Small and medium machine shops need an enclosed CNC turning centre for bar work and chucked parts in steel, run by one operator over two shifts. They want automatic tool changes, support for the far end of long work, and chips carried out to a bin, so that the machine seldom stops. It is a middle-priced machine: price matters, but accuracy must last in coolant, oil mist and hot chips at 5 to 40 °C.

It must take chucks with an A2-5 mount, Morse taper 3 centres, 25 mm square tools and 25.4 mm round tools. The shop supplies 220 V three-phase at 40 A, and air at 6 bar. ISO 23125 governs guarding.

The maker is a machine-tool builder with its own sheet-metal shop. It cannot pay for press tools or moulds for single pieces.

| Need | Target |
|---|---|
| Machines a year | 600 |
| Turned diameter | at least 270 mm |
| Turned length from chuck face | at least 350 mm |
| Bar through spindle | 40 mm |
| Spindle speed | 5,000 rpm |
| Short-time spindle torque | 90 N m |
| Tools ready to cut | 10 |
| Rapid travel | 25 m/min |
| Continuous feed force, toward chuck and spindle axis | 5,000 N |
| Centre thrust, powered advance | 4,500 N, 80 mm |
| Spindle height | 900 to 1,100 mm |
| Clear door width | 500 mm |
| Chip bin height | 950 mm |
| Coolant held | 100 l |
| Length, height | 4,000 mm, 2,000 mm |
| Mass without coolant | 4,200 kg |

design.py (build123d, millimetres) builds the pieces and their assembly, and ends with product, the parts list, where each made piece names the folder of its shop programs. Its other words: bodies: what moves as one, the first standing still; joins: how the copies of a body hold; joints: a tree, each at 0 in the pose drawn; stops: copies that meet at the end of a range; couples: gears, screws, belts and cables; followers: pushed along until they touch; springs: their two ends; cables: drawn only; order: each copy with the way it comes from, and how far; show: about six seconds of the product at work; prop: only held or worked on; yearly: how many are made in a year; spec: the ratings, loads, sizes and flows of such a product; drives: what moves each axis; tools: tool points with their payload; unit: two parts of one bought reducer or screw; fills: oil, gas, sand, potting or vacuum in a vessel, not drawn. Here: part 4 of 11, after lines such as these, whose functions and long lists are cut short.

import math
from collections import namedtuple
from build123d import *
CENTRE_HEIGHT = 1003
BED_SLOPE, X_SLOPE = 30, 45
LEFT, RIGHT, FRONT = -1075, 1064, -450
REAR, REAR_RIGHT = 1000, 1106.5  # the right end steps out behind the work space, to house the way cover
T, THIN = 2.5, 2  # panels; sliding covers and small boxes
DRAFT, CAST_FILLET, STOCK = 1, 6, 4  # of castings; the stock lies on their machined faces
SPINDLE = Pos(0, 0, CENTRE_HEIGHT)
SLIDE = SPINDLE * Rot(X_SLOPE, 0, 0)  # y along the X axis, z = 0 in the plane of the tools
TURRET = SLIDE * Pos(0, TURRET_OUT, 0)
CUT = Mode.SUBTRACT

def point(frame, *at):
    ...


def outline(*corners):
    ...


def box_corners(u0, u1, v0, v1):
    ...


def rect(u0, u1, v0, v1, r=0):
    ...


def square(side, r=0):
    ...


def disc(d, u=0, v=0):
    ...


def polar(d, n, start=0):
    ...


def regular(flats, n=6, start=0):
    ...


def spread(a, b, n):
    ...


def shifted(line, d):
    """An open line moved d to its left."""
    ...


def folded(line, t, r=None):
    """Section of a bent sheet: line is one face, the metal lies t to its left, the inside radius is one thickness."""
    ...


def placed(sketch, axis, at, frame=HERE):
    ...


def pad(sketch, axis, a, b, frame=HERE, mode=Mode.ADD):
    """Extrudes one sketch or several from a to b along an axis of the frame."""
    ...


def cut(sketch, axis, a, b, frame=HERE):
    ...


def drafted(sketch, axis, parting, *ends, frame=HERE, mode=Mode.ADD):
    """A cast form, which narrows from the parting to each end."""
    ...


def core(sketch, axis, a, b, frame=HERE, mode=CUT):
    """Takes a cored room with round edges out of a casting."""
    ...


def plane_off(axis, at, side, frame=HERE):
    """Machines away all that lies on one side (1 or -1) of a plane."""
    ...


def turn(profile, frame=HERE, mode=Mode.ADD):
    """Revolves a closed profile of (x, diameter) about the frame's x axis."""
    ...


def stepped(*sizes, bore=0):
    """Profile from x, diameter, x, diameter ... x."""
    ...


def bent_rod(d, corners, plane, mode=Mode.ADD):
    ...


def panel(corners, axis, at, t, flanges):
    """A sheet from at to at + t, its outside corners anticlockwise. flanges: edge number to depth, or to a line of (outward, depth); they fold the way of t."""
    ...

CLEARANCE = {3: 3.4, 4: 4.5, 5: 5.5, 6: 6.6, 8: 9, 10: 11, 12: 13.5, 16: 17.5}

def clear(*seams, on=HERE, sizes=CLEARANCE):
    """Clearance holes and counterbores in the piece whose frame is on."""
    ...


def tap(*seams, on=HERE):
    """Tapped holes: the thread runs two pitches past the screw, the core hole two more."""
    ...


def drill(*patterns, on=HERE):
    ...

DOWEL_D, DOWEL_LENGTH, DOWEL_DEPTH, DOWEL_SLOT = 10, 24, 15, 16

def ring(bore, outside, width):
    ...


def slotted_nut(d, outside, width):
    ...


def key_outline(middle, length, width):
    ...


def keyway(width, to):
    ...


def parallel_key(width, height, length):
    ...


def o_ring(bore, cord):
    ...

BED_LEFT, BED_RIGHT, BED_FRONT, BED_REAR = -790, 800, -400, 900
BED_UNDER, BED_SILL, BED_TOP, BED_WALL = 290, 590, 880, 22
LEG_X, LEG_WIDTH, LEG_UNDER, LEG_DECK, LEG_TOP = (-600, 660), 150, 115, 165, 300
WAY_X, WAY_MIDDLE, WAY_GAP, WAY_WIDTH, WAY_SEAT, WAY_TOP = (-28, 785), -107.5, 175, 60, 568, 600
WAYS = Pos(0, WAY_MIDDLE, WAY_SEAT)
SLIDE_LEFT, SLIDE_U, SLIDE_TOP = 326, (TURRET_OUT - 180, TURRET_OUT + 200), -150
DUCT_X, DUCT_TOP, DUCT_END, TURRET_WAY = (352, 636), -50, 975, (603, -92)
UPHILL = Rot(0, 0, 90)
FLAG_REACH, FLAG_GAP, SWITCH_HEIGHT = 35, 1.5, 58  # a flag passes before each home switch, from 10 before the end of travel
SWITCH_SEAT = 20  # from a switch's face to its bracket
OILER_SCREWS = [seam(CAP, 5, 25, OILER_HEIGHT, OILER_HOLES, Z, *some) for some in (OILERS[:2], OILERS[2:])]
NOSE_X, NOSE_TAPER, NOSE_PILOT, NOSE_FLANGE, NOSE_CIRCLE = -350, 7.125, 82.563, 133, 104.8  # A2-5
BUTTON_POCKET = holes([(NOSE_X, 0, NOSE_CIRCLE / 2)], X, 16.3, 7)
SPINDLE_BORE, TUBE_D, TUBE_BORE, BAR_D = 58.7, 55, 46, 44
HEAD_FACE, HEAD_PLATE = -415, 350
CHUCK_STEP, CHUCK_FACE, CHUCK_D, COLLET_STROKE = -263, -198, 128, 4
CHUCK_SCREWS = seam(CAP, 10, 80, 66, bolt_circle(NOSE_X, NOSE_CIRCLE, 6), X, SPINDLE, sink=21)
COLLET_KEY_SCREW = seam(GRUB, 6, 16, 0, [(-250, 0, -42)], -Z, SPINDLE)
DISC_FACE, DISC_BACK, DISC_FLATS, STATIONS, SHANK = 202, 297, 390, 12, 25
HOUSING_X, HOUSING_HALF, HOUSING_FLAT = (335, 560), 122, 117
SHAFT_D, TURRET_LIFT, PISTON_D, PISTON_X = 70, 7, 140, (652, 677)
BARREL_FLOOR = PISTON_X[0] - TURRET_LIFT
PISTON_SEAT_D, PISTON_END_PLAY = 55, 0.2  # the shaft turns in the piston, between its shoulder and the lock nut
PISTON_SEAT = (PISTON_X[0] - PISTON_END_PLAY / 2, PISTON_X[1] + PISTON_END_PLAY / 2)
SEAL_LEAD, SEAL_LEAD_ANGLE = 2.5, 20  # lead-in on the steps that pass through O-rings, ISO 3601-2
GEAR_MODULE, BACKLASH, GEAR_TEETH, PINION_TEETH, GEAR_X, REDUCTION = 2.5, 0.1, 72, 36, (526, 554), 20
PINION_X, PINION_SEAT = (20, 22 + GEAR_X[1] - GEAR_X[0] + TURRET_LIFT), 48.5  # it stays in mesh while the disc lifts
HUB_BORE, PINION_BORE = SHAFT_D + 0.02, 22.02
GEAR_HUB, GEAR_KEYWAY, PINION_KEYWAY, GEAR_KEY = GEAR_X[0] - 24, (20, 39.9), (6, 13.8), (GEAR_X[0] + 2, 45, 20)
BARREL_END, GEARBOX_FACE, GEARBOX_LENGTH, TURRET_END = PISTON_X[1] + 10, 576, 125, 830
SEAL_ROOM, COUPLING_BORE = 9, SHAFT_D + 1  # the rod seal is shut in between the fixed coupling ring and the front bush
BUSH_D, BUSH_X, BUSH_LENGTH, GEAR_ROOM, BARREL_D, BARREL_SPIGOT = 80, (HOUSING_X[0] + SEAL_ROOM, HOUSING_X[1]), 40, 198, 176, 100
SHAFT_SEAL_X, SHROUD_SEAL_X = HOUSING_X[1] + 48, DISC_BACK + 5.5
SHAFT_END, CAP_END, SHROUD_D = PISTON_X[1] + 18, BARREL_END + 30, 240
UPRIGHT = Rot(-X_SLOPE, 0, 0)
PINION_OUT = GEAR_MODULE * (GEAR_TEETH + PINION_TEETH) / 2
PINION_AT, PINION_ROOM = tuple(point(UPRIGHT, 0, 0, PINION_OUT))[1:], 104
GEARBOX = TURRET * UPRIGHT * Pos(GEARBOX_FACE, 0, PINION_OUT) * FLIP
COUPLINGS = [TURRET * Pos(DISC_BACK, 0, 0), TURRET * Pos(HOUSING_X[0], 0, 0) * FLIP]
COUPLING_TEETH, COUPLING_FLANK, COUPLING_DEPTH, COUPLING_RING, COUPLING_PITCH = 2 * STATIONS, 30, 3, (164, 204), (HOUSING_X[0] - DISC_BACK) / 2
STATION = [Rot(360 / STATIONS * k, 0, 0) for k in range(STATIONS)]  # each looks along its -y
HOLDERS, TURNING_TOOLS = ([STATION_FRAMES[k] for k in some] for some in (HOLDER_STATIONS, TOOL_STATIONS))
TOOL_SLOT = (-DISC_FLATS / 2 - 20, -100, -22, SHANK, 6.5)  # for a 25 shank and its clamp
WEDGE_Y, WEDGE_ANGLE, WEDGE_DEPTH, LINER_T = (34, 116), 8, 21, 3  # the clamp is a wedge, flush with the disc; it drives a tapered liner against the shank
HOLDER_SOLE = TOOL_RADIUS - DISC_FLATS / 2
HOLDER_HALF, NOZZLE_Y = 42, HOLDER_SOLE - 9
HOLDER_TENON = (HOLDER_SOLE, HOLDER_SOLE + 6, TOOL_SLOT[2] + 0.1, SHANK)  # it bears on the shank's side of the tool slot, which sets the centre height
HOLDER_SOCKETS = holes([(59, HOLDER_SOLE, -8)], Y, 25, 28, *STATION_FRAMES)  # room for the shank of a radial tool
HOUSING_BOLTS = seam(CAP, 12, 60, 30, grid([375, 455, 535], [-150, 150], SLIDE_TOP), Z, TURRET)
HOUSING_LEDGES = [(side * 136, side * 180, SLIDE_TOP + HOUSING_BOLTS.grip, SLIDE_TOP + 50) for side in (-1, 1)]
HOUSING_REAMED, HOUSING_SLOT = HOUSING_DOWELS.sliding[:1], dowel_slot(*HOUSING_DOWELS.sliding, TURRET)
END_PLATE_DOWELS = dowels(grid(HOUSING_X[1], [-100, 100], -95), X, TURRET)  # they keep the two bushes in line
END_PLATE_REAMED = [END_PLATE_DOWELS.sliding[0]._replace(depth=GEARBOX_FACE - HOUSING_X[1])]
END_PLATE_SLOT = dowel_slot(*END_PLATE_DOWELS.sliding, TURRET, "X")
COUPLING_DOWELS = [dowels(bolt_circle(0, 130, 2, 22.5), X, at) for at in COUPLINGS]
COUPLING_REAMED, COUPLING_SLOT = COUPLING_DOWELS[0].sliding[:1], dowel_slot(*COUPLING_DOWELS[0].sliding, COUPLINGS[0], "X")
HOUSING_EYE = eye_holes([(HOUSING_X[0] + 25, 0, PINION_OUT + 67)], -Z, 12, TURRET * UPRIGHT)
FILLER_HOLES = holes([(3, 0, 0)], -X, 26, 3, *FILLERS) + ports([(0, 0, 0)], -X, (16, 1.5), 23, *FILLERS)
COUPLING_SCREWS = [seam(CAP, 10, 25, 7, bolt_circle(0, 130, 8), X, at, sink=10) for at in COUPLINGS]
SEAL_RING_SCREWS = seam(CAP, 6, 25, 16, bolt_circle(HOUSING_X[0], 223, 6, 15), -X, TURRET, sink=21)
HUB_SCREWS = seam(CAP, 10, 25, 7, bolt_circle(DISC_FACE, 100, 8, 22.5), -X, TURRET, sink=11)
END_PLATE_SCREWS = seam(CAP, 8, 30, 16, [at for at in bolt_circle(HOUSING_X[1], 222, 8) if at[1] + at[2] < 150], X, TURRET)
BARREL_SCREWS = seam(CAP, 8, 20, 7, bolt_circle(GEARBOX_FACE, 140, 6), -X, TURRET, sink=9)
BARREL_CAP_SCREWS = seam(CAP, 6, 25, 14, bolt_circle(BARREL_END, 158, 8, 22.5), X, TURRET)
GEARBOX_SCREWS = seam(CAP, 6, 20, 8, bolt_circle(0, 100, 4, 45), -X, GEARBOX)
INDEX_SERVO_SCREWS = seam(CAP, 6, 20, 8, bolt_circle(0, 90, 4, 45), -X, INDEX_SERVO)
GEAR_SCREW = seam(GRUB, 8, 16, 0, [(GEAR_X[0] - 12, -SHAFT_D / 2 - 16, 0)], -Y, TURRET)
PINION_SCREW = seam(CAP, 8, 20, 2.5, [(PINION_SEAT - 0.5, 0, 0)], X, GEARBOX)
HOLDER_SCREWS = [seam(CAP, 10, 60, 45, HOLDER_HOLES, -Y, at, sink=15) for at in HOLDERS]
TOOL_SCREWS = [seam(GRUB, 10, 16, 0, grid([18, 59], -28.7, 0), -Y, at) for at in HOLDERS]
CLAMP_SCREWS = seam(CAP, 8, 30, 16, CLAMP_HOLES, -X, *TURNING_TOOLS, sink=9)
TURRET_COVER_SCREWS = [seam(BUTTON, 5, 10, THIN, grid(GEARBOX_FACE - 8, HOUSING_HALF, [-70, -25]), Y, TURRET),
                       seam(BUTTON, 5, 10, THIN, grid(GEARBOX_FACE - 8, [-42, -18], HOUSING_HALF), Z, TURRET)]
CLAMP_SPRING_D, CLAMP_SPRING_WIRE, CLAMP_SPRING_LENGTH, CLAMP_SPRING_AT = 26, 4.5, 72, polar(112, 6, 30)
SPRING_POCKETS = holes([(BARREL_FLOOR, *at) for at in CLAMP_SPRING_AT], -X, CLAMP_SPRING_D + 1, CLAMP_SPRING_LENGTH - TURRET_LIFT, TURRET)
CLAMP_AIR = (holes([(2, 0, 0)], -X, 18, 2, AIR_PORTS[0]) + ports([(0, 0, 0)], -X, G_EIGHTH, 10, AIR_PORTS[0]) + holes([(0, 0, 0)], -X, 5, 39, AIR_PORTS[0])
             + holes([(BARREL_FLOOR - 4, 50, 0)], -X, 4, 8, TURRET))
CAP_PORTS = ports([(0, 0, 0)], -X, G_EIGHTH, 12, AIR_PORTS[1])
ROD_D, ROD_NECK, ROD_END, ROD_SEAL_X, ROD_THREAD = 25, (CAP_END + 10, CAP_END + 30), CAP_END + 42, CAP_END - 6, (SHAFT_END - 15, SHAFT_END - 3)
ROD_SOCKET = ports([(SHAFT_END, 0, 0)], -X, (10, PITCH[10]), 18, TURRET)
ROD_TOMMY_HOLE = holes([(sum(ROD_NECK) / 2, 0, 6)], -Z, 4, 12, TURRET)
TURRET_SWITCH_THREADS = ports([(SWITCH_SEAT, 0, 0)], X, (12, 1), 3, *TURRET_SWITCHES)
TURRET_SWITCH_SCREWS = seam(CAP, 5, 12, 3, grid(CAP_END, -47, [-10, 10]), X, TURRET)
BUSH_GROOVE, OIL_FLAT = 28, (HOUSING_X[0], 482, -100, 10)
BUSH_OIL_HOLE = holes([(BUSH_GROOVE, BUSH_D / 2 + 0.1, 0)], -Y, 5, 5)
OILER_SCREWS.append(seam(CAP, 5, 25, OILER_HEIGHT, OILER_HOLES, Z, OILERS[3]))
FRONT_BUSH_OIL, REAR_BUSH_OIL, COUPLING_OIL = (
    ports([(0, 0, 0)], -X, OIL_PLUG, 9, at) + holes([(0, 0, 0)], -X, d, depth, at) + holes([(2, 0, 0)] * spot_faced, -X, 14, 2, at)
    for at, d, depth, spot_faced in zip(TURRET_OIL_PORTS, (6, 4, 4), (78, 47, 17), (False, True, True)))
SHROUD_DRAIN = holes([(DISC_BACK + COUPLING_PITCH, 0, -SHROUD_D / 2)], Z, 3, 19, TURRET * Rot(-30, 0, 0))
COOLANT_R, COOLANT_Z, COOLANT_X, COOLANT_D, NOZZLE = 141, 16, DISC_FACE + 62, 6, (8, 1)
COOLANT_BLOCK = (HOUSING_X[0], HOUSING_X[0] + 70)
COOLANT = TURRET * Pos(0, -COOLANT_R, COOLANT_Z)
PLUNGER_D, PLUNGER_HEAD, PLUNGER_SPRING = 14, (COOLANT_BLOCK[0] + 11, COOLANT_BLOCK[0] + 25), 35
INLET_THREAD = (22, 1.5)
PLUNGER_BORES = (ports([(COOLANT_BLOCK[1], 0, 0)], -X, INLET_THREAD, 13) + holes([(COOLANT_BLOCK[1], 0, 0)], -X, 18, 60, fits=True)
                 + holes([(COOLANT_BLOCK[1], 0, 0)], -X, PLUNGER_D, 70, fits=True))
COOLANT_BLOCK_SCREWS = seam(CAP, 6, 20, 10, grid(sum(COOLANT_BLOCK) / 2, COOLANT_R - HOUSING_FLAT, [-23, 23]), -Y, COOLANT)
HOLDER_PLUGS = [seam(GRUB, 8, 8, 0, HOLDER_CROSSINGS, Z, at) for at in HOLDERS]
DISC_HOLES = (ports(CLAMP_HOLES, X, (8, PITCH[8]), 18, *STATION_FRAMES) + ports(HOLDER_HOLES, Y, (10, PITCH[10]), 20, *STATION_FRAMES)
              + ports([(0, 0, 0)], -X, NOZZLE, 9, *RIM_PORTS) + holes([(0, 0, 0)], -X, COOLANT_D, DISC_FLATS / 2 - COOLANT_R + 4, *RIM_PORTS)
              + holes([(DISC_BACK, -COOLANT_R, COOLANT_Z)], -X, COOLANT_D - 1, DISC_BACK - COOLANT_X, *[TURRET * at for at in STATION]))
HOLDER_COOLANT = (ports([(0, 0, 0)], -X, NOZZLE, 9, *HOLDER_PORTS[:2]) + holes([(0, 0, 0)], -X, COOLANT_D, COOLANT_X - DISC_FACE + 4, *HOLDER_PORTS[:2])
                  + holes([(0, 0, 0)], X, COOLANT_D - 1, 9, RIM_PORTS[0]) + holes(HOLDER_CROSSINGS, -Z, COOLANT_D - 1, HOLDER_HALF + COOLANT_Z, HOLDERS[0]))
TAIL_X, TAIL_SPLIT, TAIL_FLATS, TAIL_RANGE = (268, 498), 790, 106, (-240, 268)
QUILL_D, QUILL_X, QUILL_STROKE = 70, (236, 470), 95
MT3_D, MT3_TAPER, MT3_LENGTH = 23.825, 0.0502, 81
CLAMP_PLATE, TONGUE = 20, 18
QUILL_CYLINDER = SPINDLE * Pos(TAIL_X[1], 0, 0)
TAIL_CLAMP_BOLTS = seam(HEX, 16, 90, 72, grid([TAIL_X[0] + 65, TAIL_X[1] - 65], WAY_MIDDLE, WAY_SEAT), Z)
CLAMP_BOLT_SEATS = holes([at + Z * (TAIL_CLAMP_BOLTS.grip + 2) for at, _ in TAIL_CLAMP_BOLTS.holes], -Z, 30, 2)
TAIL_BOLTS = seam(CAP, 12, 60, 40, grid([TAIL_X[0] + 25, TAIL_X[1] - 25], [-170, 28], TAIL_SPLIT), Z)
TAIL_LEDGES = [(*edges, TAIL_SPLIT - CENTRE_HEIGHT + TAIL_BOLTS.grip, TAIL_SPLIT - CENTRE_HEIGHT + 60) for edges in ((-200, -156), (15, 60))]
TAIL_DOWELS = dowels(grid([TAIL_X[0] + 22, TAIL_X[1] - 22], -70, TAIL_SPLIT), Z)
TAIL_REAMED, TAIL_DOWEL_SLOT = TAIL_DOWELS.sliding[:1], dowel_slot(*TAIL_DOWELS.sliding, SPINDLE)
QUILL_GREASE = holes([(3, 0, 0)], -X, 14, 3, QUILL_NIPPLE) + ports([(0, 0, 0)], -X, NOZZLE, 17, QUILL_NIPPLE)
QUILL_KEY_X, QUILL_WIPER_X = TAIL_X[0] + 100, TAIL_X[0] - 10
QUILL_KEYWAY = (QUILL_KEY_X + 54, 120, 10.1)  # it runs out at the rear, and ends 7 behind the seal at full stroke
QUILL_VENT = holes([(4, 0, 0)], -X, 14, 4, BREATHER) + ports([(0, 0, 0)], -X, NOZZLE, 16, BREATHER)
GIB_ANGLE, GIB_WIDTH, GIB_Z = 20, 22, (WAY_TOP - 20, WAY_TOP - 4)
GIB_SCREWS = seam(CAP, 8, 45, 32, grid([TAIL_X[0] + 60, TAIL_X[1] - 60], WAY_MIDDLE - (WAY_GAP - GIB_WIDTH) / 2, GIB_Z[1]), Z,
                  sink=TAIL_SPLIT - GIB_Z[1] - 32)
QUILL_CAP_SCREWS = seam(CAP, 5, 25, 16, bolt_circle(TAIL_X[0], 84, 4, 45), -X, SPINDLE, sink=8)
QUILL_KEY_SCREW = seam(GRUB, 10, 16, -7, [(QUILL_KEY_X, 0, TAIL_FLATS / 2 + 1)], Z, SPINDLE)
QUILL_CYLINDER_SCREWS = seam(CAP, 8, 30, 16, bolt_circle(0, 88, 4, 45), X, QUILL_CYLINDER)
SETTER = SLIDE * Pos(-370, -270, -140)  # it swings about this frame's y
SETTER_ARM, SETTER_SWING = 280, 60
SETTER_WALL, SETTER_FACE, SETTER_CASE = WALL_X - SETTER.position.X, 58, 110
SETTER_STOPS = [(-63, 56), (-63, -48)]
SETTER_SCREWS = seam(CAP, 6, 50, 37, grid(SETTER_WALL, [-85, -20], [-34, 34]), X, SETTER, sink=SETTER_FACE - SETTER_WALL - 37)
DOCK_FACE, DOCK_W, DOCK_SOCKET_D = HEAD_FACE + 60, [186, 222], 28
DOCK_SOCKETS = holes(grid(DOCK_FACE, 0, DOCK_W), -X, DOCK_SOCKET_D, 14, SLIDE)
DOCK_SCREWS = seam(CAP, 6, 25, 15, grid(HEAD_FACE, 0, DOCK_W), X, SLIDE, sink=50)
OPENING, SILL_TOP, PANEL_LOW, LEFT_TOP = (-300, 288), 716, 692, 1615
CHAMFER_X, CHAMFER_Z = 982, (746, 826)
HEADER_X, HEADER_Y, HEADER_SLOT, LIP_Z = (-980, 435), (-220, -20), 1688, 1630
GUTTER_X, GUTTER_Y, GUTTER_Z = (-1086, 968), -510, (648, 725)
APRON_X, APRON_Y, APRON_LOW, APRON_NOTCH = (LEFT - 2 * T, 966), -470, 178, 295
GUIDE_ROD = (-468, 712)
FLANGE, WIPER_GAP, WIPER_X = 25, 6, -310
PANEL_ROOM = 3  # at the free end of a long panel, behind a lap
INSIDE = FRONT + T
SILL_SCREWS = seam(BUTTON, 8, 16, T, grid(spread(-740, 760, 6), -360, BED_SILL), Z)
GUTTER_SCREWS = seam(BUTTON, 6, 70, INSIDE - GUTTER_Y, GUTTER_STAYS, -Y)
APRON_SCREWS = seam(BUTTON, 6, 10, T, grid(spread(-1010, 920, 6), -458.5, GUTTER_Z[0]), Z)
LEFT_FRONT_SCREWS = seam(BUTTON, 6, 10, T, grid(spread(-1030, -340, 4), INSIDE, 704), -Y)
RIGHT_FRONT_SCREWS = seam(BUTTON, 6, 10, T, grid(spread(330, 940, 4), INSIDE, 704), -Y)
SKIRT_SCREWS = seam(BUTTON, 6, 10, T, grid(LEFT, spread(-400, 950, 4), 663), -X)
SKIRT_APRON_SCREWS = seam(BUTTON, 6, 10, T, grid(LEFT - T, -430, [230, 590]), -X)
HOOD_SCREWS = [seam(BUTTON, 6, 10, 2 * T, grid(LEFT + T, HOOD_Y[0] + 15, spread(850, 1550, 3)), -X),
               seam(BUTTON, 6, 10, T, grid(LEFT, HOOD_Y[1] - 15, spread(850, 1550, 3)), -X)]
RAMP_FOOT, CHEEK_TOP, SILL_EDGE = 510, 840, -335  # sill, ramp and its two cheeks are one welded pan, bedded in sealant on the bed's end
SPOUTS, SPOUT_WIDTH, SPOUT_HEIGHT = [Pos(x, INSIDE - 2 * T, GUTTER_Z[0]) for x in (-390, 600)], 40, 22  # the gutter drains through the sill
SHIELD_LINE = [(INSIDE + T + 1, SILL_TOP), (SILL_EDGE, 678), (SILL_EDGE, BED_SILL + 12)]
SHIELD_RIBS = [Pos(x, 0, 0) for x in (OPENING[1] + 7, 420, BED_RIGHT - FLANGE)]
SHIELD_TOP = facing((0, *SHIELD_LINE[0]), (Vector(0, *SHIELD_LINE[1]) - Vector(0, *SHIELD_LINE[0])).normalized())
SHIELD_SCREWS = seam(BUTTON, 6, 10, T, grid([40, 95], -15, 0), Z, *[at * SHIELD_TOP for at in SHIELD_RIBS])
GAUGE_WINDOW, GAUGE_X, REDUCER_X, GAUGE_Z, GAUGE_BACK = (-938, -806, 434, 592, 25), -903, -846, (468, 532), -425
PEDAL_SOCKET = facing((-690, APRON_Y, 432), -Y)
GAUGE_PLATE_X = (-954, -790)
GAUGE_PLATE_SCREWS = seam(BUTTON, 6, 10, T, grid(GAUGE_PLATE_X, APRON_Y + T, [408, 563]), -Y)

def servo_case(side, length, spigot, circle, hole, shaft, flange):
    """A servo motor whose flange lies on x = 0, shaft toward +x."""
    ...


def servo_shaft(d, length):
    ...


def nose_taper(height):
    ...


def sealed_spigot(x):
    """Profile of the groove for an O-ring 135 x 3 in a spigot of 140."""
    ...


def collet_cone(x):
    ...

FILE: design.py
def make_collet_chuck():
    with BuildPart() as part:
        turn([(NOSE_X, CHUCK_D), (-303, CHUCK_D), (-303, CHUCK_D - 2), (-301, CHUCK_D - 2), (-301, CHUCK_D), (CHUCK_STEP - 1, CHUCK_D), (CHUCK_STEP, CHUCK_D - 2),
              (CHUCK_STEP, 84, 1), (CHUCK_FACE - 2, 84), (CHUCK_FACE, 80), collet_cone(CHUCK_FACE), collet_cone(-239.8), (NOSE_X + 15, collet_cone(-239.8)[1]),
              *nose_taper(15)[::-1]])  # A2-5 chuck
        drill(BUTTON_POCKET)
        clear(CHUCK_SCREWS, on=SPINDLE)
        tap(COLLET_KEY_SCREW, on=SPINDLE)
    return part.part


def make_collet():
    with BuildPart() as part:
        turn([(-310, 45), (-310, 50), (-290, 50), (-290, 56), (-240, 56), collet_cone(CHUCK_FACE + 1), (CHUCK_FACE + 1, BAR_D), (-245, BAR_D), (-245, 45)])
        cut([rect(-0.75, 0.75, 5, 40).moved(Rot(0, 0, a)) for a in (0, 120, 240)], "X", -275, CHUCK_FACE + 1)
        cut(key_outline(-252, 16, 6.1), "Z", -30, -25.5)  # for the key screw
    return part.part


def make_workpiece():
    with BuildPart() as part:
        turn([(-250, 0), (-250, BAR_D), (-172, BAR_D), (-172, 40), (-168, 40), (-168, BAR_D), (-147, BAR_D), (-145, 36), (-122, 36), (-107, 26), (-107, 12),
              (-94, 12), (-92, 8), (-92, 0)])
    return part.part


# ---- Turret


def housing_line():
    """Round the turret housing from foot to foot; the hump at the top holds the pinion."""
    h = HOUSING_HALF
    hump = [tuple(point(UPRIGHT, 0, y, z))[1:] for y, z in ((72, h * math.sqrt(2) - 72), (72, PINION_OUT + 34), (36, PINION_OUT + 70))]
    return [(h, -112), *hump, *[(z, y) for y, z in hump[::-1]], (-56, h), (-h, 56), (-h, -112)]


def turret_housing_casting():
    """It is parted at its rear face, through which the gears' room is cored."""
    (a, b), sole = HOUSING_X, SLIDE_TOP - STOCK - 2
    foot = [(-HOUSING_HALF, SLIDE_TOP + 35, 6), (-174, SLIDE_TOP + 35, 6), (-174, sole, 6)]
    with BuildPart() as part:
        drafted(outline(*[(*p, 8) for p in housing_line()[1:-1]], *foot, *[(-y, *rest) for y, *rest in foot[::-1]]), "X", b, a - STOCK, b + STOCK)
        add(turret_housing_core(), mode=CUT)
    return part.part


def turret_housing_core():
    """The bore, the rooms of the two gears, and the oil sump."""
    a, b = HOUSING_X
    bore, floor = BUSH_D - 2 * STOCK, BUSH_X[0] + BUSH_LENGTH
    with BuildPart() as part:
        turn([(a - STOCK, 0), (a - STOCK, bore), (floor, bore), (floor, GEAR_ROOM, 10), (b + STOCK, GEAR_ROOM), (b + STOCK, 0)])
        turn([(floor - 8, 0), (floor - 8, PINION_ROOM, CAST_FILLET), (b + STOCK, PINION_ROOM), (b + STOCK, 0)], Pos(0, *PINION_AT))
        core(rect(-94, 94, -128, -20, 20), "X", floor - 10, b - 30, mode=Mode.ADD)
        turn(stepped(floor - 12, 116, floor, bore=bore), mode=CUT)  # boss of the bush
    return part.part


def make_turret_housing():
    a, b = HOUSING_X
    with BuildPart() as part:
        add(turret_housing_casting())
        for axis, at, side in (("X", a, -1), ("X", b, 1), ("Z", SLIDE_TOP, -1)):
            plane_off(axis, at, side)
        cut(rect(a, COOLANT_BLOCK[1] + 2, -30, 100), "Y", -HOUSING_HALF, -HOUSING_FLAT)
        cut(rect(*OIL_FLAT), "Y", HOUSING_FLAT, HOUSING_HALF)
        cut(disc(BUSH_D), "X", a, b)
        cut([rect(*sides) for sides in HOUSING_LEDGES], "X", a, b)
        cut(outline(*HOUSING_SLOT), "Z", SLIDE_TOP, SLIDE_TOP + DOWEL_DEPTH)
        clear(HOUSING_BOLTS, on=TURRET)
        tap(COUPLING_SCREWS[1], SEAL_RING_SCREWS, END_PLATE_SCREWS, COOLANT_BLOCK_SCREWS, OILER_SCREWS[2], on=TURRET)
        drill(HOUSING_REAMED, COUPLING_DOWELS[1].tight, END_PLATE_DOWELS.tight, HOUSING_EYE, FILLER_HOLES, FRONT_BUSH_OIL, on=TURRET)
    return part.part


def make_turret_shaft_seal():
    return ring(SHAFT_D - 0.4, BUSH_D, 8)


def make_coolant_block():
    (a, b), sole = COOLANT_BLOCK, COOLANT_R - HOUSING_FLAT
    side = [(sole, 31), (sole - 10, 31), (sole - 10, 15), (-15, 15)]
    with BuildPart() as part:
        pad(outline(*side, *[(y, -z) for y, z in side[::-1]]), "X", a, b)
        drill(PLUNGER_BORES)
        clear(COOLANT_BLOCK_SCREWS, on=COOLANT)
    return part.part


def make_coolant_plunger():
    a, b = PLUNGER_HEAD
    with BuildPart() as part:
        turn(stepped(DISC_BACK, PLUNGER_D - 0.05, a, 17.9, a + 5.6, 14.8, b - 5.6, 17.9, b, bore=COOLANT_D))
    return part.part


def make_plunger_o_ring():
    return o_ring(14.5, 2)


def make_plunger_spring():
    with BuildPart() as part:
        turn(stepped(0, 16, PLUNGER_SPRING, bore=12.8), Rot(0, -90, 0))
    return part.part


def make_coolant_inlet():
    with BuildPart() as part:
        turn(stepped(-10, INLET_THREAD[0], 0, 16, 26))
        pad(regular(26), "X", 0, 8)
        cut(disc(8), "X", -10, 26)
    return part.part


def make_coolant_nozzle():
    with BuildPart() as part:
        turn([(-6, 0), (-6, NOZZLE[0]), (9, NOZZLE[0], 2), (9, 4), (12, 4), (12, 0)])
        pad(regular(10), "X", 0, 4)
        cut(disc(2.5), "X", -6, 12)
    return part.part


def make_coolant_pipe():
    """It is bent round the tool's shank and aims at the cutting edge."""
    knee, edge = Vector(14, -24, -27), Vector(HOLDER_SOLE, DISC_FACE - 7 - COOLANT_X, -COOLANT_Z)
    with BuildLine() as path:
        FilletPolyline((-6, 0, 0), (knee.X, 0, 0), knee, knee + (edge - knee).normalized() * 22, radius=8)
    with BuildPart() as part:
        pad(disc(NOZZLE[0]), "X", -6, 0)
        pad(regular(10), "X", 0, 5)
        sweep(placed(disc(5), "X", -6), path.wire())
        sweep(placed(disc(3), "X", -6), path.wire(), mode=CUT)
    return part.part


def make_filler_plug():
    with BuildPart() as part:
        turn(stepped(-12, 16, 0, 21, 2))
        cut(regular(8), "X", -5, 2)
    return part.part


def make_turret_bush():
    outside, bore = BUSH_D + 0.06, SHAFT_D + 0.1  # pressed in, it leaves the shaft 0.04
    with BuildPart() as part:
        turn([(0, bore), (0, outside - 1), (1.5, outside), (BUSH_LENGTH - 1.5, outside), (BUSH_LENGTH, outside - 1), (BUSH_LENGTH, bore)])
        cut(disc(SHAFT_D + 2), "X", BUSH_GROOVE - 3, BUSH_GROOVE + 3)  # oil groove
        drill(BUSH_OIL_HOLE)
    return part.part


def tooth_gap(r, depth=COUPLING_DEPTH):
    """Half the width of a coupling's tooth gap at a radius, depth under the pitch plane."""
    return r * math.tan(math.radians(90 / COUPLING_TEETH)) - depth * math.tan(math.radians(COUPLING_FLANK))


def make_turret_coupling():
    middle, deep, (inner, outer) = COUPLING_PITCH, COUPLING_DEPTH, COUPLING_RING

    def gap(r):
        return outline((middle - deep, -tooth_gap(r)), (middle + deep, -tooth_gap(r, -deep)), (middle + deep, tooth_gap(r, -deep)), (middle - deep, tooth_gap(r))).moved(Pos(0, 0, r))

    with BuildPart() as part:
        turn([(0, COUPLING_BORE), (0, outer), (middle + 2.5, outer), (middle + 2.5, inner), (middle - 4, inner), (middle - 4, COUPLING_BORE)])
        for k in range(COUPLING_TEETH):
            loft([gap(r).moved(Rot(360 * (k + 0.25) / COUPLING_TEETH, 0, 0)) for r in (inner / 2 - 4, outer / 2 + 4)], ruled=True, mode=CUT)
        cut(outline(*COUPLING_SLOT), "X", 0, middle)
        clear(COUPLING_SCREWS[0], on=COUPLINGS[0])
        drill(COUPLING_REAMED, on=COUPLINGS[0])
    return part.part


def make_coupling_shroud():
    with BuildPart() as part:
        turn(stepped(DISC_BACK + 1, SHROUD_D, HOUSING_X[0], bore=COUPLING_RING[1] + 0.5))
        cut(disc(COUPLING_RING[1] + 5), "X", SHROUD_SEAL_X - 2, SHROUD_SEAL_X + 2)
        clear(SEAL_RING_SCREWS, on=TURRET)
        drill(COUPLING_OIL, SHROUD_DRAIN, on=TURRET)
    return part.part


def make_shroud_o_ring():
    return o_ring(203.5, 3)


def make_tool_disc():
    with BuildPart() as part:
        pad(regular(DISC_FLATS, STATIONS, 180 / STATIONS), "X", DISC_FACE, DISC_BACK)
        cut(disc(HUB_BORE), "X", DISC_FACE, DISC_BACK)
        for at in STATION:
            cut(rect(*TOOL_SLOT), "X", DISC_FACE, DISC_FACE + SHANK, at)
        drill(DISC_HOLES, HOLDER_SOCKETS, COUPLING_DOWELS[0].tight, on=TURRET)
        tap(HUB_SCREWS, COUPLING_SCREWS[0], on=TURRET)
    return part.part


def seal_lead(x, d):
    """Profile of the cone that ends a round at x."""
    return [(x - SEAL_LEAD, d), (x, d - 2 * SEAL_LEAD * math.tan(math.radians(SEAL_LEAD_ANGLE)))]


def make_turret_shaft():
    a, b = PISTON_SEAT
    with BuildPart() as part:
        turn([*stepped(DISC_FACE - 18, 130, DISC_FACE)[:-1], (DISC_FACE, SHAFT_D), *seal_lead(a, SHAFT_D), (a, PISTON_SEAT_D), *seal_lead(b, PISTON_SEAT_D),
              *stepped(b, 47.7, PISTON_X[1] + 3, 50, SHAFT_END)[1:]])
        cut(key_outline(GEAR_X[0] + 2, 45, 20), "Z", 27.5, 36)  # keyed shaft 70
        clear(HUB_SCREWS, on=TURRET)
        drill(ROD_SOCKET, on=TURRET)
    return part.part


def make_turret_key():
    return parallel_key(20, 12, 45)


def gear_outline(teeth, start):
    """Involute teeth of 20 degrees; the first stands at the angle start."""
    pitch = GEAR_MODULE * teeth / 2
    base, root, tip = pitch * math.cos(math.radians(20)), pitch - 1.25 * GEAR_MODULE, pitch + GEAR_MODULE

    def unrolled(r):
        angle = math.acos(min(base / r, 1))
        return math.tan(angle) - angle

    def flank(k, side):
        radii = spread(root, tip, 5)
        halves = [(math.pi * GEAR_MODULE / 2 - BACKLASH) / (2 * pitch) + unrolled(pitch) - unrolled(r) for r in radii]
        return [Vector(r, 0).rotate(Axis.Z, start + 360 * k / teeth + side * math.degrees(h)) for r, h in zip(radii, halves)]

    edges = []
    for k in range(teeth):
        up, down = flank(k, -1), flank(k, 1)[::-1]
        edges += [Edge.make_spline(up), Edge.make_line(up[-1], down[0]), Edge.make_spline(down), Edge.make_line(down[-1], flank(k + 1, -1)[0])]
    return Face(Wire(edges))


def make_index_gear():
    with BuildPart() as part:
        pad(gear_outline(GEAR_TEETH, X_SLOPE), "X", *GEAR_X)
        pad(disc(SHAFT_D + 32), "X", GEAR_HUB, GEAR_X[0])
        cut([disc(HUB_BORE), keyway(*GEAR_KEYWAY)], "X", GEAR_HUB, GEAR_X[1])
        tap(GEAR_SCREW, on=TURRET)
    return part.part


def make_index_pinion():
    with BuildPart() as part:
        pad(gear_outline(PINION_TEETH, 180 / PINION_TEETH), "X", *PINION_X)
        cut([disc(PINION_BORE), keyway(*PINION_KEYWAY)], "X", *PINION_X)  # keyed hub 22
        cut(disc(34), "X", PINION_SEAT, PINION_X[1])
    return part.part


def make_pinion_washer():
    with BuildPart() as part:
        turn(stepped(0, 30, 2, bore=8.4), Rot(0, -90, 0))
    return part.part


def end_plate_outline():
    return outline(*[(*p, 8) for p in housing_line()[1:-1]], (-HOUSING_HALF, -125, 8), (HOUSING_HALF, -125, 8))


def make_turret_end_plate():
    with BuildPart() as part:
        pad(end_plate_outline(), "X", HOUSING_X[1], GEARBOX_FACE)
        cut([disc(BARREL_SPIGOT), disc(80, 0, PINION_OUT)], "X", HOUSING_X[1], GEARBOX_FACE, UPRIGHT)  # planetary square 90 mount
        cut(outline(*END_PLATE_SLOT), "X", HOUSING_X[1], GEARBOX_FACE)
        clear(END_PLATE_SCREWS, BARREL_SCREWS, on=TURRET)
        tap(GEARBOX_SCREWS, *TURRET_COVER_SCREWS, on=TURRET)
        drill(END_PLATE_REAMED, on=TURRET)
    return part.part


def make_turret_cylinder():
    a, floor = HOUSING_X[1], BARREL_FLOOR
    with BuildPart() as part:
        turn(stepped(a, BARREL_SPIGOT - 0.04, GEARBOX_FACE, BARREL_D, BARREL_END))
        turn([*stepped(a, BUSH_D, a + BUSH_LENGTH, SHAFT_D + 0.2, SHAFT_SEAL_X - 2.6, SHAFT_D + 6.6, SHAFT_SEAL_X + 2.6, SHAFT_D + 0.2, floor - 4, 110,
                       floor, PISTON_D, BARREL_END - 2)[:-1], (BARREL_END, PISTON_D + 1.5), (BARREL_END, 0)], mode=CUT)
        drill(CLAMP_AIR, SPRING_POCKETS, REAR_BUSH_OIL, on=TURRET)
        tap(BARREL_SCREWS, BARREL_CAP_SCREWS, on=TURRET)
    return part.part


def make_clamp_spring():
    with BuildPart() as part:
        turn(stepped(0, CLAMP_SPRING_D, CLAMP_SPRING_LENGTH, bore=CLAMP_SPRING_D - 2 * CLAMP_SPRING_WIRE), Rot(0, -90, 0))
    return part.part


def make_shaft_o_ring():
    return o_ring(69, 4)


def make_turret_piston():
    a, b = PISTON_X
    with BuildPart() as part:
        turn(stepped(a, PISTON_D - 0.1, a + 9.55, PISTON_D - 8.4, b - 9.55, PISTON_D - 0.1, b, bore=PISTON_SEAT_D + 0.05))
        cut(disc(59.8), "X", (a + b) / 2 - 2, (a + b) / 2 + 2)
    return part.part


def make_piston_hub_o_ring():
    return o_ring(54.5, 3)


def make_piston_o_ring():
    return o_ring(131, 5)


def make_piston_lock_nut():
    return slotted_nut(50, 70, 14)


def make_turret_cylinder_cap():
    a = BARREL_END
    with BuildPart() as part:
        turn([(a - 9, 0), (a - 9, PISTON_D - 0.05), *sealed_spigot(a - 4.5), (a, PISTON_D - 0.05), *stepped(a, BARREL_D, a + 14, 110, CAP_END)[1:]])
        cut(disc(80), "X", a - 9, a + 18)
        cut(disc(ROD_D + 0.3), "X", a + 18, CAP_END)
        cut(disc(ROD_D + 3.2), "X", ROD_SEAL_X - 1.3, ROD_SEAL_X + 1.3)
        drill(CAP_PORTS, on=TURRET)
        tap(TURRET_SWITCH_SCREWS, on=TURRET)
        clear(BARREL_CAP_SCREWS, on=TURRET)
    return part.part


def make_switch_rod():
    with BuildPart() as part:
        turn([*stepped(ROD_THREAD[0], 10, ROD_THREAD[1], 7.7, SHAFT_END, ROD_D, ROD_NECK[0], 12, ROD_NECK[1], ROD_D, ROD_END - 1)[:-1], (ROD_END, ROD_D - 2), (ROD_END, 0)])
        drill(ROD_TOMMY_HOLE, on=TURRET)
    return part.part


def make_turret_switch_bracket():
    side, end = -ROD_D / 2 - 1 - SWITCH_SEAT, ROD_END + FLAG_GAP + SWITCH_SEAT
    with BuildPart() as part:
        pad(folded([(CAP_END, -55), (CAP_END, side), (end, side), (end, 14)], -3), "Z", -18, 18)
        drill(TURRET_SWITCH_THREADS, on=TURRET)
        clear(TURRET_SWITCH_SCREWS, on=TURRET)
    return part.part


def make_index_gearbox():
    with BuildPart() as part:
        pad(square(90, 8), "X", -8, 0)
        turn(stepped(30 - GEARBOX_LENGTH, 86, 0, 80, 10))
        pad(square(80, 8), "X", -GEARBOX_LENGTH, 30 - GEARBOX_LENGTH)
        turn(stepped(-60.05, 32.1, -19.95, 28.1, 10), mode=CUT)
        turn(stepped(-GEARBOX_LENGTH, 70, 5 - GEARBOX_LENGTH, 28.1, -60), mode=CUT)  # servo 80 input
        clear(GEARBOX_SCREWS, on=GEARBOX)
        tap(INDEX_SERVO_SCREWS, on=GEARBOX)
    return part.part


def make_index_gearbox_shaft():
    with BuildPart() as part:
        turn(stepped(-60, 32, -20, 28, PINION_X[0], 21.98, PINION_SEAT - 0.5))
        pad(key_outline(34, 25, 5.96), "Z", 7.5, 13.5)
        tap(PINION_SCREW, on=GEARBOX)
    return part.part


def make_index_gearbox_input():
    with BuildPart() as part:
        turn(stepped(7 - GEARBOX_LENGTH, 28, -60.5))
        cut(disc(19), "X", -GEARBOX_LENGTH, 38 - GEARBOX_LENGTH)
    return part.part


def make_index_servo():
    return servo_case(80, 112, 70, 90, 6.6, 19, 8)


def make_index_servo_shaft():
    return servo_shaft(19, 35)


def make_turret_cover():
    with BuildPart() as part:
        pad(folded(housing_line(), -THIN, 6), "X", HOUSING_X[1] + 0.5, TURRET_END)
        cut(disc(44, *TURRET_WAY), "Y", HOUSING_HALF, HOUSING_HALF + THIN)
        clear(*TURRET_COVER_SCREWS, on=TURRET)
    return part.part


def make_turret_cover_end():
    with BuildPart() as part:
        pad(outline(*[(*p, 8) for p in shifted(housing_line(), -THIN)]), "X", TURRET_END, TURRET_END + THIN)
    return part.part


def make_boring_holder():
    h = HOLDER_HALF
    with BuildPart() as part:
        pad(outline((HOLDER_SOLE, -h), (HOLDER_SOLE, h), (-25.7, h), (-28.7, h - 3), (-28.7, 3 - h), (-25.7, -h)), "X", 0, DISC_BACK - DISC_FACE)
        pad(rect(*HOLDER_TENON), "X", 0, SHANK)
        cut(disc(25.4), "X", 0, DISC_BACK - DISC_FACE)  # 1 inch shank
        clear(HOLDER_SCREWS[0], on=HOLDERS[0])
        tap(TOOL_SCREWS[0], HOLDER_PLUGS[0], on=HOLDERS[0])
        drill(HOLDER_COOLANT, on=HOLDERS[0])
    return part.part


def make_tool_chuck():
    with BuildPart() as part:
        turn(stepped(-55, 42, -35, 32, -26, 35, 0, 25.4, 85))
        cut(disc(12), "X", -55, -15)
    return part.part


def make_boring_bar():
    with BuildPart() as part:
        turn([(-50, 0), (-50, 8), (-40, 16), (-12, 16), (-6, 25.4), (85, 25.4), (85, 0)])
    return part.part


def make_drill():
    with BuildPart() as part:
        turn([(-52, 0), (-50, 6), (-4, 6), (-4, 25.4), (85, 25.4), (85, 0)])
    return part.part


def make_turning_tool():
    with BuildPart() as part:
        pad(outline((-7, 0, 0.8), (SHANK, 4), (SHANK, 118), (0, 118), (0, 29), (-5, 24)), "Z", 0, SHANK)
    return part.part


def wedge_flank(depth):
    return (depth, -LINER_T - depth * math.tan(math.radians(WEDGE_ANGLE)))


def make_tool_clamp():
    with BuildPart() as part:
        pad(outline((0, TOOL_SLOT[2]), (WEDGE_DEPTH, TOOL_SLOT[2]), wedge_flank(WEDGE_DEPTH), wedge_flank(0)), "Y", *WEDGE_Y)
        clear(CLAMP_SCREWS, on=TURNING_TOOLS[0])
    return part.part


def make_clamp_liner():
    with BuildPart() as part:
        pad(outline(wedge_flank(0), wedge_flank(SHANK), (SHANK, 0), (0, 0)), "Y", *WEDGE_Y)
    return part.part


# ---- Tailstock


def gib_flank(z):
    return (WAY_MIDDLE - WAY_GAP / 2 + GIB_WIDTH + (WAY_TOP - z) * math.tan(math.radians(GIB_ANGLE)), z)


def tailstock_base_casting():
    """It is parted across its middle; a core forms the pocket for the clamp bolts."""
    (a, b), top, sole, half = TAIL_X, TAIL_SPLIT + STOCK, WAY_TOP - STOCK, WAY_GAP / 2 + STOCK
    tongue = [(WAY_MIDDLE - half + GIB_WIDTH, sole, 3), (WAY_MIDDLE - half + GIB_WIDTH, sole - TONGUE, 3),
              (WAY_MIDDLE + half, sole - TONGUE, 3), (WAY_MIDDLE + half, sole, 3)]
    with BuildPart() as part:
        drafted(outline((-260, sole, 3), *tongue, (50, sole, 3), (50, top, 3), (-195, top, 3), (-205, 732, 10), (-260, 645, 6)), "X", (a + b) / 2, a, b)
        add(tailstock_base_core(), mode=CUT)
    return part.part


def tailstock_base_core():
    a, b = TAIL_X
    with BuildPart() as part:
        pad(rect(a + 42, b - 42, WAY_TOP + 42, TAIL_SPLIT - 25, 8), "Y", -260, 26)
        fillet(part.faces().sort_by(Axis.Y)[-1].edges(), CAST_FILLET)
        pad(rect(a + 44, b - 44, WAY_MIDDLE - 35, WAY_MIDDLE + 35, 15), "Z", TAIL_SPLIT - 35, TAIL_SPLIT + STOCK)
    return part.part


def make_tailstock_base():
    with BuildPart() as part:
        add(tailstock_base_casting())
        plane_off("Z", TAIL_SPLIT, 1)
        plane_off("Z", WAY_TOP - TONGUE, -1)
        cut([outline((-300, WAY_SEAT), gib_flank(WAY_SEAT), gib_flank(WAY_TOP), (-300, WAY_TOP)), rect(WAY_MIDDLE + WAY_GAP / 2, 100, WAY_SEAT, WAY_TOP)], "X", *TAIL_X)
        drill(CLAMP_BOLT_SEATS, TAIL_DOWELS.tight)
        clear(TAIL_CLAMP_BOLTS, GIB_SCREWS)
        tap(TAIL_BOLTS)
    return part.part


def make_tailstock_gib():
    edge, (low, top) = WAY_MIDDLE - WAY_GAP / 2, GIB_Z
    with BuildPart() as part:
        pad(outline((edge, low), gib_flank(low), gib_flank(top), (edge, top)), "X", TAIL_X[0] + 25, TAIL_X[1] - 25)
        tap(GIB_SCREWS)
    return part.part


def make_tailstock_clamp():
    with BuildPart() as part:
        pad(rect(TAIL_X[0] + 35, TAIL_X[1] - 35, -WAY_GAP / 2 - 13, WAY_GAP / 2 + 13, 5), "Z", -CLAMP_PLATE, 0)
        tap(TAIL_CLAMP_BOLTS, on=WAYS)
    return part.part


def tailstock_body_casting():
    """It is parted across its middle; the neck is cored from the rear."""
    a, b = TAIL_X
    sole, foot, h = TAIL_SPLIT - CENTRE_HEIGHT - STOCK, TAIL_SPLIT - CENTRE_HEIGHT + 43, TAIL_FLATS / 2 + 1
    barrel = [(*p, 4) for p in polar(2 * h / math.cos(math.pi / 8), 8, -22.5)[:5]]
    with BuildPart() as part:
        drafted(outline((-192, sole, 3), (50, sole, 3), (50, foot, 4), (8, foot, 6), (8, -68, 20), *barrel, (-h, 0, 20), (-148, foot, 8), (-192, foot, 4)),
                "X", (a + b) / 2, a - STOCK, b + STOCK)
        add(tailstock_neck_core(), mode=CUT)
        cut(disc(QUILL_D - 6), "X", a - STOCK, b + STOCK)
    return part.part


def tailstock_neck():
    return outline((-14, -175, 12), (-14, -58, 12), (-58, -58, 12), (-123, -175, 12))


def tailstock_neck_core():
    with BuildPart() as part:
        drafted(tailstock_neck(), "X", TAIL_X[1] + STOCK, TAIL_X[0] + 25)
    return part.part

def make_tailstock_body():
    (a, b), sole = TAIL_X, TAIL_SPLIT - CENTRE_HEIGHT
    with BuildPart() as part:
        add(tailstock_body_casting())
        for axis, at, side in (("X", a, -1), ("X", b, 1), ("Z", sole, -1)):
            plane_off(axis, at, side)
        cut(disc(QUILL_D), "X", a, b)
        cut([rect(*sides) for sides in TAIL_LEDGES], "X", a, b)
        cut(outline(*TAIL_DOWEL_SLOT), "Z", sole, sole + DOWEL_DEPTH)
        clear(TAIL_BOLTS, on=SPINDLE)
        tap(QUILL_CAP_SCREWS, QUILL_KEY_SCREW, QUILL_CYLINDER_SCREWS, on=SPINDLE)
        drill(TAIL_REAMED, QUILL_GREASE, QUILL_VENT, on=SPINDLE)
    return part.part


def make_grease_nipple():
    with BuildPart() as part:
        turn([(-6, 0), (-6, NOZZLE[0]), (4, NOZZLE[0]), (6, 4.5), (9, 6.5, 2), (12, 4), (12, 0)])
        pad(regular(9), "X", 0, 4)
    return part.part


def make_breather():
    with BuildPart() as part:
        turn(stepped(-6, NOZZLE[0], 5, 12, 13))
        pad(regular(11), "X", 0, 4)
        cut(disc(4), "X", -6, 10)
    return part.part


def make_quill_o_ring():
    return o_ring(69.5, 3)


def morse(depth):
    return (QUILL_X[0] + depth, MT3_D - MT3_TAPER * depth)


def make_quill():
    a, b = QUILL_X
    with BuildPart() as part:
        turn([morse(0), (a, QUILL_D - 4), (a + 2, QUILL_D - 0.03), (b, QUILL_D - 0.03), (b, 16), (b - 30, 16), (b - 30, 14), (a + 88, 14), morse(88)])  # MT3 socket
        cut(key_outline(*QUILL_KEYWAY), "Z", 30, 36)
    return part.part


def make_quill_cap():
    with BuildPart() as part:
        turn([(TAIL_X[0] - 24, QUILL_D + 0.2), (TAIL_X[0] - 24, 96), (TAIL_X[0] - 23, 98), (TAIL_X[0], 98), (TAIL_X[0], QUILL_D + 0.2)])
        cut(disc(QUILL_D + 5), "X", QUILL_WIPER_X - 2, QUILL_WIPER_X + 2)
        clear(QUILL_CAP_SCREWS, on=SPINDLE)
    return part.part


def make_live_centre():
    with BuildPart() as part:
        turn([(150, 0), (172, 25), (182, 25), (182, 36), (196, 54), (230, 54), morse(-6), morse(MT3_LENGTH), (QUILL_X[0] + MT3_LENGTH, 0)])  # MT3 shank
    return part.part


def make_quill_cylinder():
    with BuildPart() as part:
        turn(stepped(0, 104, 16, 62, 140, 72, 165))
        turn(stepped(0, 22.1, 20, 50.1, 45 + QUILL_STROKE), mode=CUT)
        clear(QUILL_CYLINDER_SCREWS, on=QUILL_CYLINDER)
    return part.part


def make_quill_piston_rod():
    shoulder = QUILL_X[1] - TAIL_X[1]
    with BuildPart() as part:
        turn(stepped(shoulder - 24, 16, shoulder, 22, 20 + QUILL_STROKE, 50, 45 + QUILL_STROKE))
    return part.part


# ---- Tool setter


def make_setter_drive():
    wall, face = SETTER_WALL, SETTER_FACE
    with BuildPart() as part:
        pad(outline((wall, -68), (face - 22, -68, 12), (face, -46, 12), (face, 46, 30), (0, 125, 30), (wall, 142)), "Y", -SETTER_CASE, -0.5)
        chamfer([edge for edge in part.faces().sort_by(Axis.Y)[-1].edges() if edge.center().X > wall + 1], 5)
        cut(rect(wall, wall + 8, 55, 120), "Y", -SETTER_CASE, -70)  # clears a screw of the wall
        for y, z in SETTER_STOPS:  # the screws that set the arm's end positions, each with its lock nut in a pocket
            cut(square(22, 3).moved(Pos(y, z)), "X", face - 24, face)
            pad(regular(10).moved(Pos(y, z)), "X", face - 24, face - 19)
            pad(disc(6, y, z), "X", face - 19, face - 11)
        turn(stepped(-45.05, 50.1, -14.95, 30.1, 0), UPHILL, CUT)
        clear(SETTER_SCREWS, on=SETTER)
    return part.part


def make_setter_arm():
    with BuildPart() as part:
        turn(stepped(-45, 50, -15, 30, 0, 84, 105), UPHILL)
        pad(disc(56, 0, 58), "Z", 0, 80)
        bent_rod(36, [(58, 60), (58, SETTER_ARM, 70), (260, SETTER_ARM)], Plane.YZ)
        pad(rect(-19, 19, SETTER_ARM - 22, SETTER_ARM + 22, 6), "Y", 255, 300)  # probe head
        pad(disc(6, 0, SETTER_ARM), "Y", 300, 315)
        pad(square(10), "Y", 315, 323, Pos(0, 0, SETTER_ARM) * Rot(0, -SETTER_SWING, 0))  # stylus, square to Z when the arm is swung out
    return part.part


def make_setter_dock():
    with BuildPart() as part:
        pad(outline((-42, 165), (60, 165), (60, 200), (42, 248), (-42, 248)), "X", HEAD_FACE, DOCK_FACE)
        drill(DOCK_SOCKETS, on=SLIDE)
        clear(DOCK_SCREWS, on=SLIDE)
    return part.part


def make_dock_plug():
    with BuildPart() as part:
        turn(stepped(-8, DOCK_SOCKET_D + 0.4, 0, DOCK_SOCKET_D + 4, 1.5))  # squeezed into its socket
    return part.part


# ---- Enclosure


def grown(box, by, r=10):
    u0, u1, v0, v1 = box[:4]
    return rect(u0 - by, u1 + by, v0 - by, v1 + by, r)


def flat(sketch, axis, at, *seams, t=T):
    with BuildPart() as part:
        pad(sketch, axis, at, at + t)
        clear(*seams)
    return part.part


def sill_line():
    return [(SILL_EDGE, BED_SILL), (-390, BED_SILL), (INSIDE, 640), (INSIDE, SILL_TOP)]


def spout_windows(play):
    for at in SPOUTS:
        cut(rect(-SPOUT_WIDTH / 2 - play, SPOUT_WIDTH / 2 + play, -play, SPOUT_HEIGHT + play), "Y", 0, 3 * T, at)


def make_sill():
    with BuildPart() as part:
        pad(folded(sill_line(), -T), "X", LEFT + 10, CHAMFER_X - 4)
        spout_windows(0.5)
        clear(SILL_SCREWS)
        tap(GUTTER_SCREWS, LEFT_FRONT_SCREWS, RIGHT_FRONT_SCREWS)
    return part.part


def make_sill_shield():
    with BuildPart() as part:
        pad(folded(SHIELD_LINE, T), "X", SHIELD_RIBS[0].position.X, BED_RIGHT)
        clear(SHIELD_SCREWS)
    return part.part


def make_shield_rib():
    (edge, floor), knee, wall, _ = shifted(sill_line(), -T)
    low, high = (tuple(point(SHIELD_TOP, along, 0, 0))[1:] for along in (110, 6))
    with BuildPart() as part:
        panel([(knee[0] + 2, floor), (edge - 5, floor), low, high, (wall[0] + 2.3, wall[1] - 2), (knee[0] - 2.3, floor + 2)], "X", 0, T, {2: FLANGE})
        tap(SHIELD_SCREWS, on=SHIELD_RIBS[0])
    return part.part


def make_gutter():
    low, top = GUTTER_Z
    with BuildPart() as part:
        pad(folded([(INSIDE, PANEL_LOW - 2), (INSIDE, low), (GUTTER_Y, low), (GUTTER_Y, top)], -T), "X", *GUTTER_X)
        spout_windows(0)
        clear(GUTTER_SCREWS, APRON_SCREWS)
    return part.part


def make_gutter_spout():
    half = SPOUT_WIDTH / 2
    with BuildPart() as part:
        pad(folded([(-half, SPOUT_HEIGHT), (-half, 0), (half, 0), (half, SPOUT_HEIGHT)], THIN), "Y", 0, 24)
    return part.part


def make_gutter_end():
    return flat(rect(GUTTER_Y, FRONT - 0.5, *GUTTER_Z, 4), "X", 0)


def make_gutter_stay():
    return ring(CLEARANCE[6], 12, FRONT - GUTTER_Y - T)


def make_guide_post():
    height = GUIDE_ROD[1] - GUTTER_Z[0] - T
    with BuildPart() as part:
        turn(stepped(0, 12, height - 16, 6, height - 4.2))
        cut(disc(10, height, 0), "Y", -5, 5)
    return part.part


def make_guide_rod():
    return ring(0, 10, 1300)


def make_apron():
    (a, b), top = APRON_X, GUTTER_Z[0]
    notch, step = (LEG_X[0] - 79, LEG_X[0] + 108), LEG_X[1] - 84
    with BuildPart() as part:
        panel([(a, APRON_LOW), (notch[0], APRON_LOW), (notch[0], APRON_NOTCH), (notch[1], APRON_NOTCH), (notch[1], APRON_LOW), (step, APRON_LOW),
               (step, APRON_NOTCH), (b, APRON_NOTCH), (b, top), (a, top)], "Y", APRON_Y, T, {0: 20, 4: 20, 7: 250, 8: 22, 9: 55})
        cut(rect(INSIDE - 2, 0, BED_SILL - 5, top), "X", b - 10, b)
        cut([rect(*GAUGE_WINDOW), disc(20, PEDAL_SOCKET.position.X, PEDAL_SOCKET.position.Z), *[disc(7, x, 517) for x in GAUGE_PLATE_X]], "Y", APRON_Y, APRON_Y + T)
        clear(SKIRT_APRON_SCREWS, GAUGE_PLATE_SCREWS)
        tap(APRON_SCREWS)
    return part.part


def make_left_skirt():
    with BuildPart() as part:
        panel(box_corners(INSIDE + PANEL_ROOM, REAR, APRON_LOW, 676), "X", LEFT - T, T, {0: 20, 1: 240})
        cut([rect(y, y + 130, z, z + 8, 4) for y in (170, 330, 490) for z in range(460, 640, 20)], "X", LEFT - T, LEFT)  # air for the power unit
        clear(SKIRT_SCREWS)
        tap(SKIRT_APRON_SCREWS)
    return part.part


def make_left_front_panel():
    with BuildPart() as part:
        panel(box_corners(LEFT + T, OPENING[0], PANEL_LOW, LEFT_TOP), "Y", FRONT, T, {1: FLANGE, 2: HEADER_Y[0] + 5 - FRONT, 3: 35})
        cut(rect(OPENING[0] - 2 * T, OPENING[0], PANEL_LOW, SILL_TOP + 2), "Y", FRONT, 0)
        clear(LEFT_FRONT_SCREWS)
        tap(HOOD_SCREWS[0])
    return part.part
